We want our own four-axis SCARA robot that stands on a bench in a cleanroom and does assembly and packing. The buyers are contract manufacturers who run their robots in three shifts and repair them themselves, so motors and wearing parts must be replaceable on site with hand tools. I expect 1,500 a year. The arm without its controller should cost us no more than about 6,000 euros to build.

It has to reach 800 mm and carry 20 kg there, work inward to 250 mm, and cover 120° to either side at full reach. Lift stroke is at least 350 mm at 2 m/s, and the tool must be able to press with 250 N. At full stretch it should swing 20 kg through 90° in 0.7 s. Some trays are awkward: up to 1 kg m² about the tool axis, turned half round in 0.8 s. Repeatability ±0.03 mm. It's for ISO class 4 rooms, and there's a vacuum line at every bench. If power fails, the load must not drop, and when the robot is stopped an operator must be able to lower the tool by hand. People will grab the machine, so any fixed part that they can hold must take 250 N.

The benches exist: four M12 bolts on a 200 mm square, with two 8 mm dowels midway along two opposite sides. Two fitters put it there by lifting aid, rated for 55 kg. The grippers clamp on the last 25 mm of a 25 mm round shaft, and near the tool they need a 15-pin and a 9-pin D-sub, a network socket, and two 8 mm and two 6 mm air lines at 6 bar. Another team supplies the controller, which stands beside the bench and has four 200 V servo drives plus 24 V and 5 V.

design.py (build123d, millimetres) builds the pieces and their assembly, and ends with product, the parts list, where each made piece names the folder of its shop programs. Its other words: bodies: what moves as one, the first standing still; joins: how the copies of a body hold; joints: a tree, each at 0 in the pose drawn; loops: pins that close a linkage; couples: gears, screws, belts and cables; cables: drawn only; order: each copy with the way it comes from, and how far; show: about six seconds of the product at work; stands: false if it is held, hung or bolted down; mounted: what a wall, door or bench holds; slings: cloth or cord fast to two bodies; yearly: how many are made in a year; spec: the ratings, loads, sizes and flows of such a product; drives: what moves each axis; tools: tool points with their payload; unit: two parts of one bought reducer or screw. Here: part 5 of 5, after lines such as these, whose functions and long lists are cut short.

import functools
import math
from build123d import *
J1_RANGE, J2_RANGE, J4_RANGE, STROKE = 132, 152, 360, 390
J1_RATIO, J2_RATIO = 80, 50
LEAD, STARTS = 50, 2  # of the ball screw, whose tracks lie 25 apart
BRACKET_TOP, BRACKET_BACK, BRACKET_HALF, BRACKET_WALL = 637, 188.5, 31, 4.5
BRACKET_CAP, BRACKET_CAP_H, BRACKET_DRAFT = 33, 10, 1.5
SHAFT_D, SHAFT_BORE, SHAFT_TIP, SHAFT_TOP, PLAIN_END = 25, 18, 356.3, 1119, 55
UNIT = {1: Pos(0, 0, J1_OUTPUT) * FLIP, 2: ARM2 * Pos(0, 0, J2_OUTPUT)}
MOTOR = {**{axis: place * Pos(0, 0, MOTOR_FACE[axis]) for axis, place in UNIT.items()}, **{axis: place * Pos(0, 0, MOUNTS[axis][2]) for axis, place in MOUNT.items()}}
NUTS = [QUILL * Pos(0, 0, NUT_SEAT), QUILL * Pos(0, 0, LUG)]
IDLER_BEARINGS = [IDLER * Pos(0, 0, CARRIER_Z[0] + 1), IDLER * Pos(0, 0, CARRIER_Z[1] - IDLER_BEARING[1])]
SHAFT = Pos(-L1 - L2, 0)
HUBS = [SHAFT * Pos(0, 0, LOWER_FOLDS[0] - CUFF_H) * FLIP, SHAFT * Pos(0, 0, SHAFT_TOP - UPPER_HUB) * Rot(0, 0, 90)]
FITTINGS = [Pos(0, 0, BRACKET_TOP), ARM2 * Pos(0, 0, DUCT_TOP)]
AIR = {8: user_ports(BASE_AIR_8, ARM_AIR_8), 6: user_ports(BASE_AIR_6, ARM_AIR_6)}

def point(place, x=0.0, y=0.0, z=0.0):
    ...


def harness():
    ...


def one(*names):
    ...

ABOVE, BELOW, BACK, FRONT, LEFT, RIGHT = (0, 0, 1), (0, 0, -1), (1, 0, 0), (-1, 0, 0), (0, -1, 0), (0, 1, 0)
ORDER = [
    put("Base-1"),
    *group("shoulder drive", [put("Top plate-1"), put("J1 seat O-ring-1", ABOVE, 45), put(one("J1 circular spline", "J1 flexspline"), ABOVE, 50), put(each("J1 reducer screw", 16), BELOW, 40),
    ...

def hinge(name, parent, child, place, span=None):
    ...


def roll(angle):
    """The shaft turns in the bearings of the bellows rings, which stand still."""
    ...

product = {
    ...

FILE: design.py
    "joints": [
        # The ranges are the controller's; the hard stops lie past them. With J1 and J2 both near the same end, it keeps the second arm off the bracket.
        hinge("J1", "base", "first arm", UNIT[1], J1_RANGE),
        hinge("J2", "first arm", "second arm", UNIT[2], J2_RANGE),
        hinge("J4", "second arm", "spline nut", NUTS[0], J4_RANGE),
        {"name": "J3", "type": "slide", "on": "spline nut", "moves": "shaft", "at": list(point(NUTS[0])), "axis": ABOVE, "range": [-STROKE, 0]},
        hinge("J1 motor", "base", "J1 rotor", MOTOR[1]),
        hinge("J2 motor", "second arm", "J2 rotor", MOTOR[2]),
        hinge("screw nut", "second arm", "screw nut", NUTS[1]),
        hinge("J3 motor", "second arm", "J3 rotor", MOTOR[3]),
        hinge("idler", "second arm", "idler", IDLER_BEARINGS[1]),
        hinge("J4 motor", "second arm", "J4 rotor", MOTOR[4]),
        hinge("conduit swivel", "base", "conduit", FITTINGS[0] * Pos(0, 0, 16)),
        hinge("lower bellows ring", "shaft", "lower bellows ring", HUBS[0] * Pos(0, 0, -2.5)),
        hinge("upper bellows ring", "shaft", "upper bellows ring", HUBS[1] * Pos(0, 0, -2.5)),
    ],
    "loops": [{"between": ["conduit", "second arm"], "at": list(point(FITTINGS[1], z=16)), "axis": ABOVE}],
    "couples": [
        {"follows": "J1 motor", "drive": "J1", "ratio": -J1_RATIO, "between": one("J1 wave generator", "J1 flexspline"), "unit": True},
        {"follows": "J2 motor", "drive": "J2", "ratio": J2_RATIO, "between": one("J2 wave generator", "J2 circular spline"), "unit": True},
        {"follows": "screw nut", "drive": "J3", "ratio": -360 / LEAD, "between": one("Screw nut", "Spline shaft"), "unit": True},  # it also turns one to one with J4
        {"follows": "J3 motor", "drive": "screw nut", "between": one("J3 motor pulley", "Lift pulley"), "belt": "Lift belt-1"},
        {"follows": "idler", "drive": "J4", "between": one("Idler pinion", "Roll pulley"), "belt": "Roll belt-1"},
        {"follows": "J4 motor", "drive": "idler", "between": one("J4 motor pulley", "Idler pulley"), "belt": "J4 motor belt-1"},
    ],
    "slings": [["Upper bellows-1", "second arm", "upper bellows ring"], ["Lower bellows-1", "second arm", "lower bellows ring"]],  # bellows that fold and never come taut
    # At top speed the motors turn 4800 to 4930 rpm, for the short time of a move; J3 and J4 together share the J3 motor's 5000.
    # The screw nut turns 2760 rpm on the shaft (DN 69,000). The J3 brake holds 3.4 times the weight of shaft and payload.
    # The reducers' catalogue gives 4800 rpm with grease; the controller limits J1 and J2 to that, and their mean over a cycle stays far under its 3500.
    # Belts are set to 110 N a strand (lift), 330 N (roll) and 90 N (J4 motor); the peaks pull 200, 628 and 155 N, so that no strand runs slack.
    # The J4 motor belt loads its pulley with 172 N: 115 go into the bearing on the hub, and 57 into the motor, which allows 78.
    "drives": [
        {"joint": "J1", "by": one("J1 motor stator", "J1 motor rotor"), "rated": 153, "peak": 395, "speed": 360},
        {"joint": "J2", "by": one("J2 motor stator", "J2 motor rotor"), "rated": 70, "peak": 210, "speed": 576},
        {"joint": "J3", "by": one("J3 motor stator", "J3 motor rotor"), "rated": 335, "peak": 1000, "speed": 2300, "brake": True, "with": "J4"},
        {"joint": "J4", "by": one("J4 motor stator", "J4 motor rotor"), "rated": 9.5, "peak": 28, "speed": 1400, "brake": True},
    ],
    "tools": [{"on": "Spline shaft-1", "at": list(point(SHAFT, z=SHAFT_TIP)), "payload_kg": 20}],
    # The controller (200 to 240 V, 2.4 kVA) holds the four servo drives, the supplies and the two-channel stop circuit, which
    # takes torque and brake current away. Its two robot cables pass the glands of the rear plate and plug into the sockets behind it. The rails:
    #   J1 drive, 200 V, 4.4 A rated, 13 A peak: power socket, 6 mm cable 4 x 1.0, J1 motor plug
    #   J2 and J3 drives, 200 V, 3.2 A rated, 10 A peak each: power socket, 5 mm cables 4 x 0.75 through the conduit, motor plugs
    #   J4 drive, 200 V, 1.1 A rated, 3.5 A peak: power socket, 4 mm cable 4 x 0.3 through the conduit, motor plug
    #   24 V, 0.7 A, with the controller's two brake outputs and its lamp output: signal socket, 3.5 mm cable to the brake board,
    #     and from there 2.5 mm leads to the J3 brake (0.46 A), the J4 brake (0.21 A), the release button and the lamp (20 mA)
    #   5 V, 0.6 A: signal socket, a 3.5 mm cable to each encoder plug and a 3 mm cable to the gyro board, each with its RS-485 pair
    #   Earth: power socket to the earth screw of the rear plate, and on to the bracket's, and through the conduit to the duct leg's and the user panel's;
    #     a core in each motor cable; the base is bonded by the bare, bolted seats of bracket and top plate
    #   The power socket carries only the motors and earth (17 of 20 poles), the signal socket only 5 and 24 V (25 of 26)
    #   Asked of the controller's team: relays that short the J3 and J4 motors' windings while the drives are off, and a battery for the 24 V
    #   User's lines, rear plate to panel: 15 and 9 poles (30 V, 1 A), Cat 5e, two 8 mm and two 6 mm air tubes (6 bar)
    "cables": harness(),  # each lead to a panel has a service loop of 150, which in the arm lies on the belt guard, and each cable's cores are drawn as one
    "order": ORDER,
    "show": [
        {"move": {"J1": 40, "J2": 65}, "seconds": 1},
        {"move": {"J3": -300}, "seconds": 0.7},
        {"move": {"J3": -20}, "seconds": 0.6},
        {"move": {"J1": -95, "J2": -90, **roll(180)}, "seconds": 1.4},
        {"move": {"J3": -330}, "seconds": 0.7},
        {"move": {"J3": 0}, "seconds": 0.6},
        {"move": {"J1": 0, "J2": 0, **roll(0)}, "seconds": 1},
    ],
    "stands": False,
    "mounted": ["Base-1"],
    "spec": {
        "grams": 48000,
        "volts": 200,
        "watts": 1940,
        "mates": [["Base-1", "holes 200"]],
        # The exhaust port takes a vacuum line at room temperature. Foam closes the bracket's lid and the second arm's skirt, lower cover and top.
        # The bellows swing over and under the room's pressure as they fold, and are shut by their bands, sealed bearings and hubs on plain ends of the shaft.
        "flows": [{"of": "air", "bar": 6, "in": list(point(AIR[8][0], z=5)), "out": list(point(AIR[8][2], z=5)), "bore": 5}],
        "loads": [
            {"on": "Spline shaft-1", "newtons": 250, "way": ABOVE, "at": list(point(SHAFT, z=SHAFT_TIP))},  # pressing
            {"on": "Spline shaft-1", "newtons": 360, "way": BELOW, "at": list(point(SHAFT, z=SHAFT_TIP))},  # 20 kg, speeding up
            {"on": "Cable bracket-1", "newtons": 250, "way": RIGHT, "at": [0, -BRACKET_CAP, BRACKET_TOP - 5]},  # a hand
        ],
    },
}
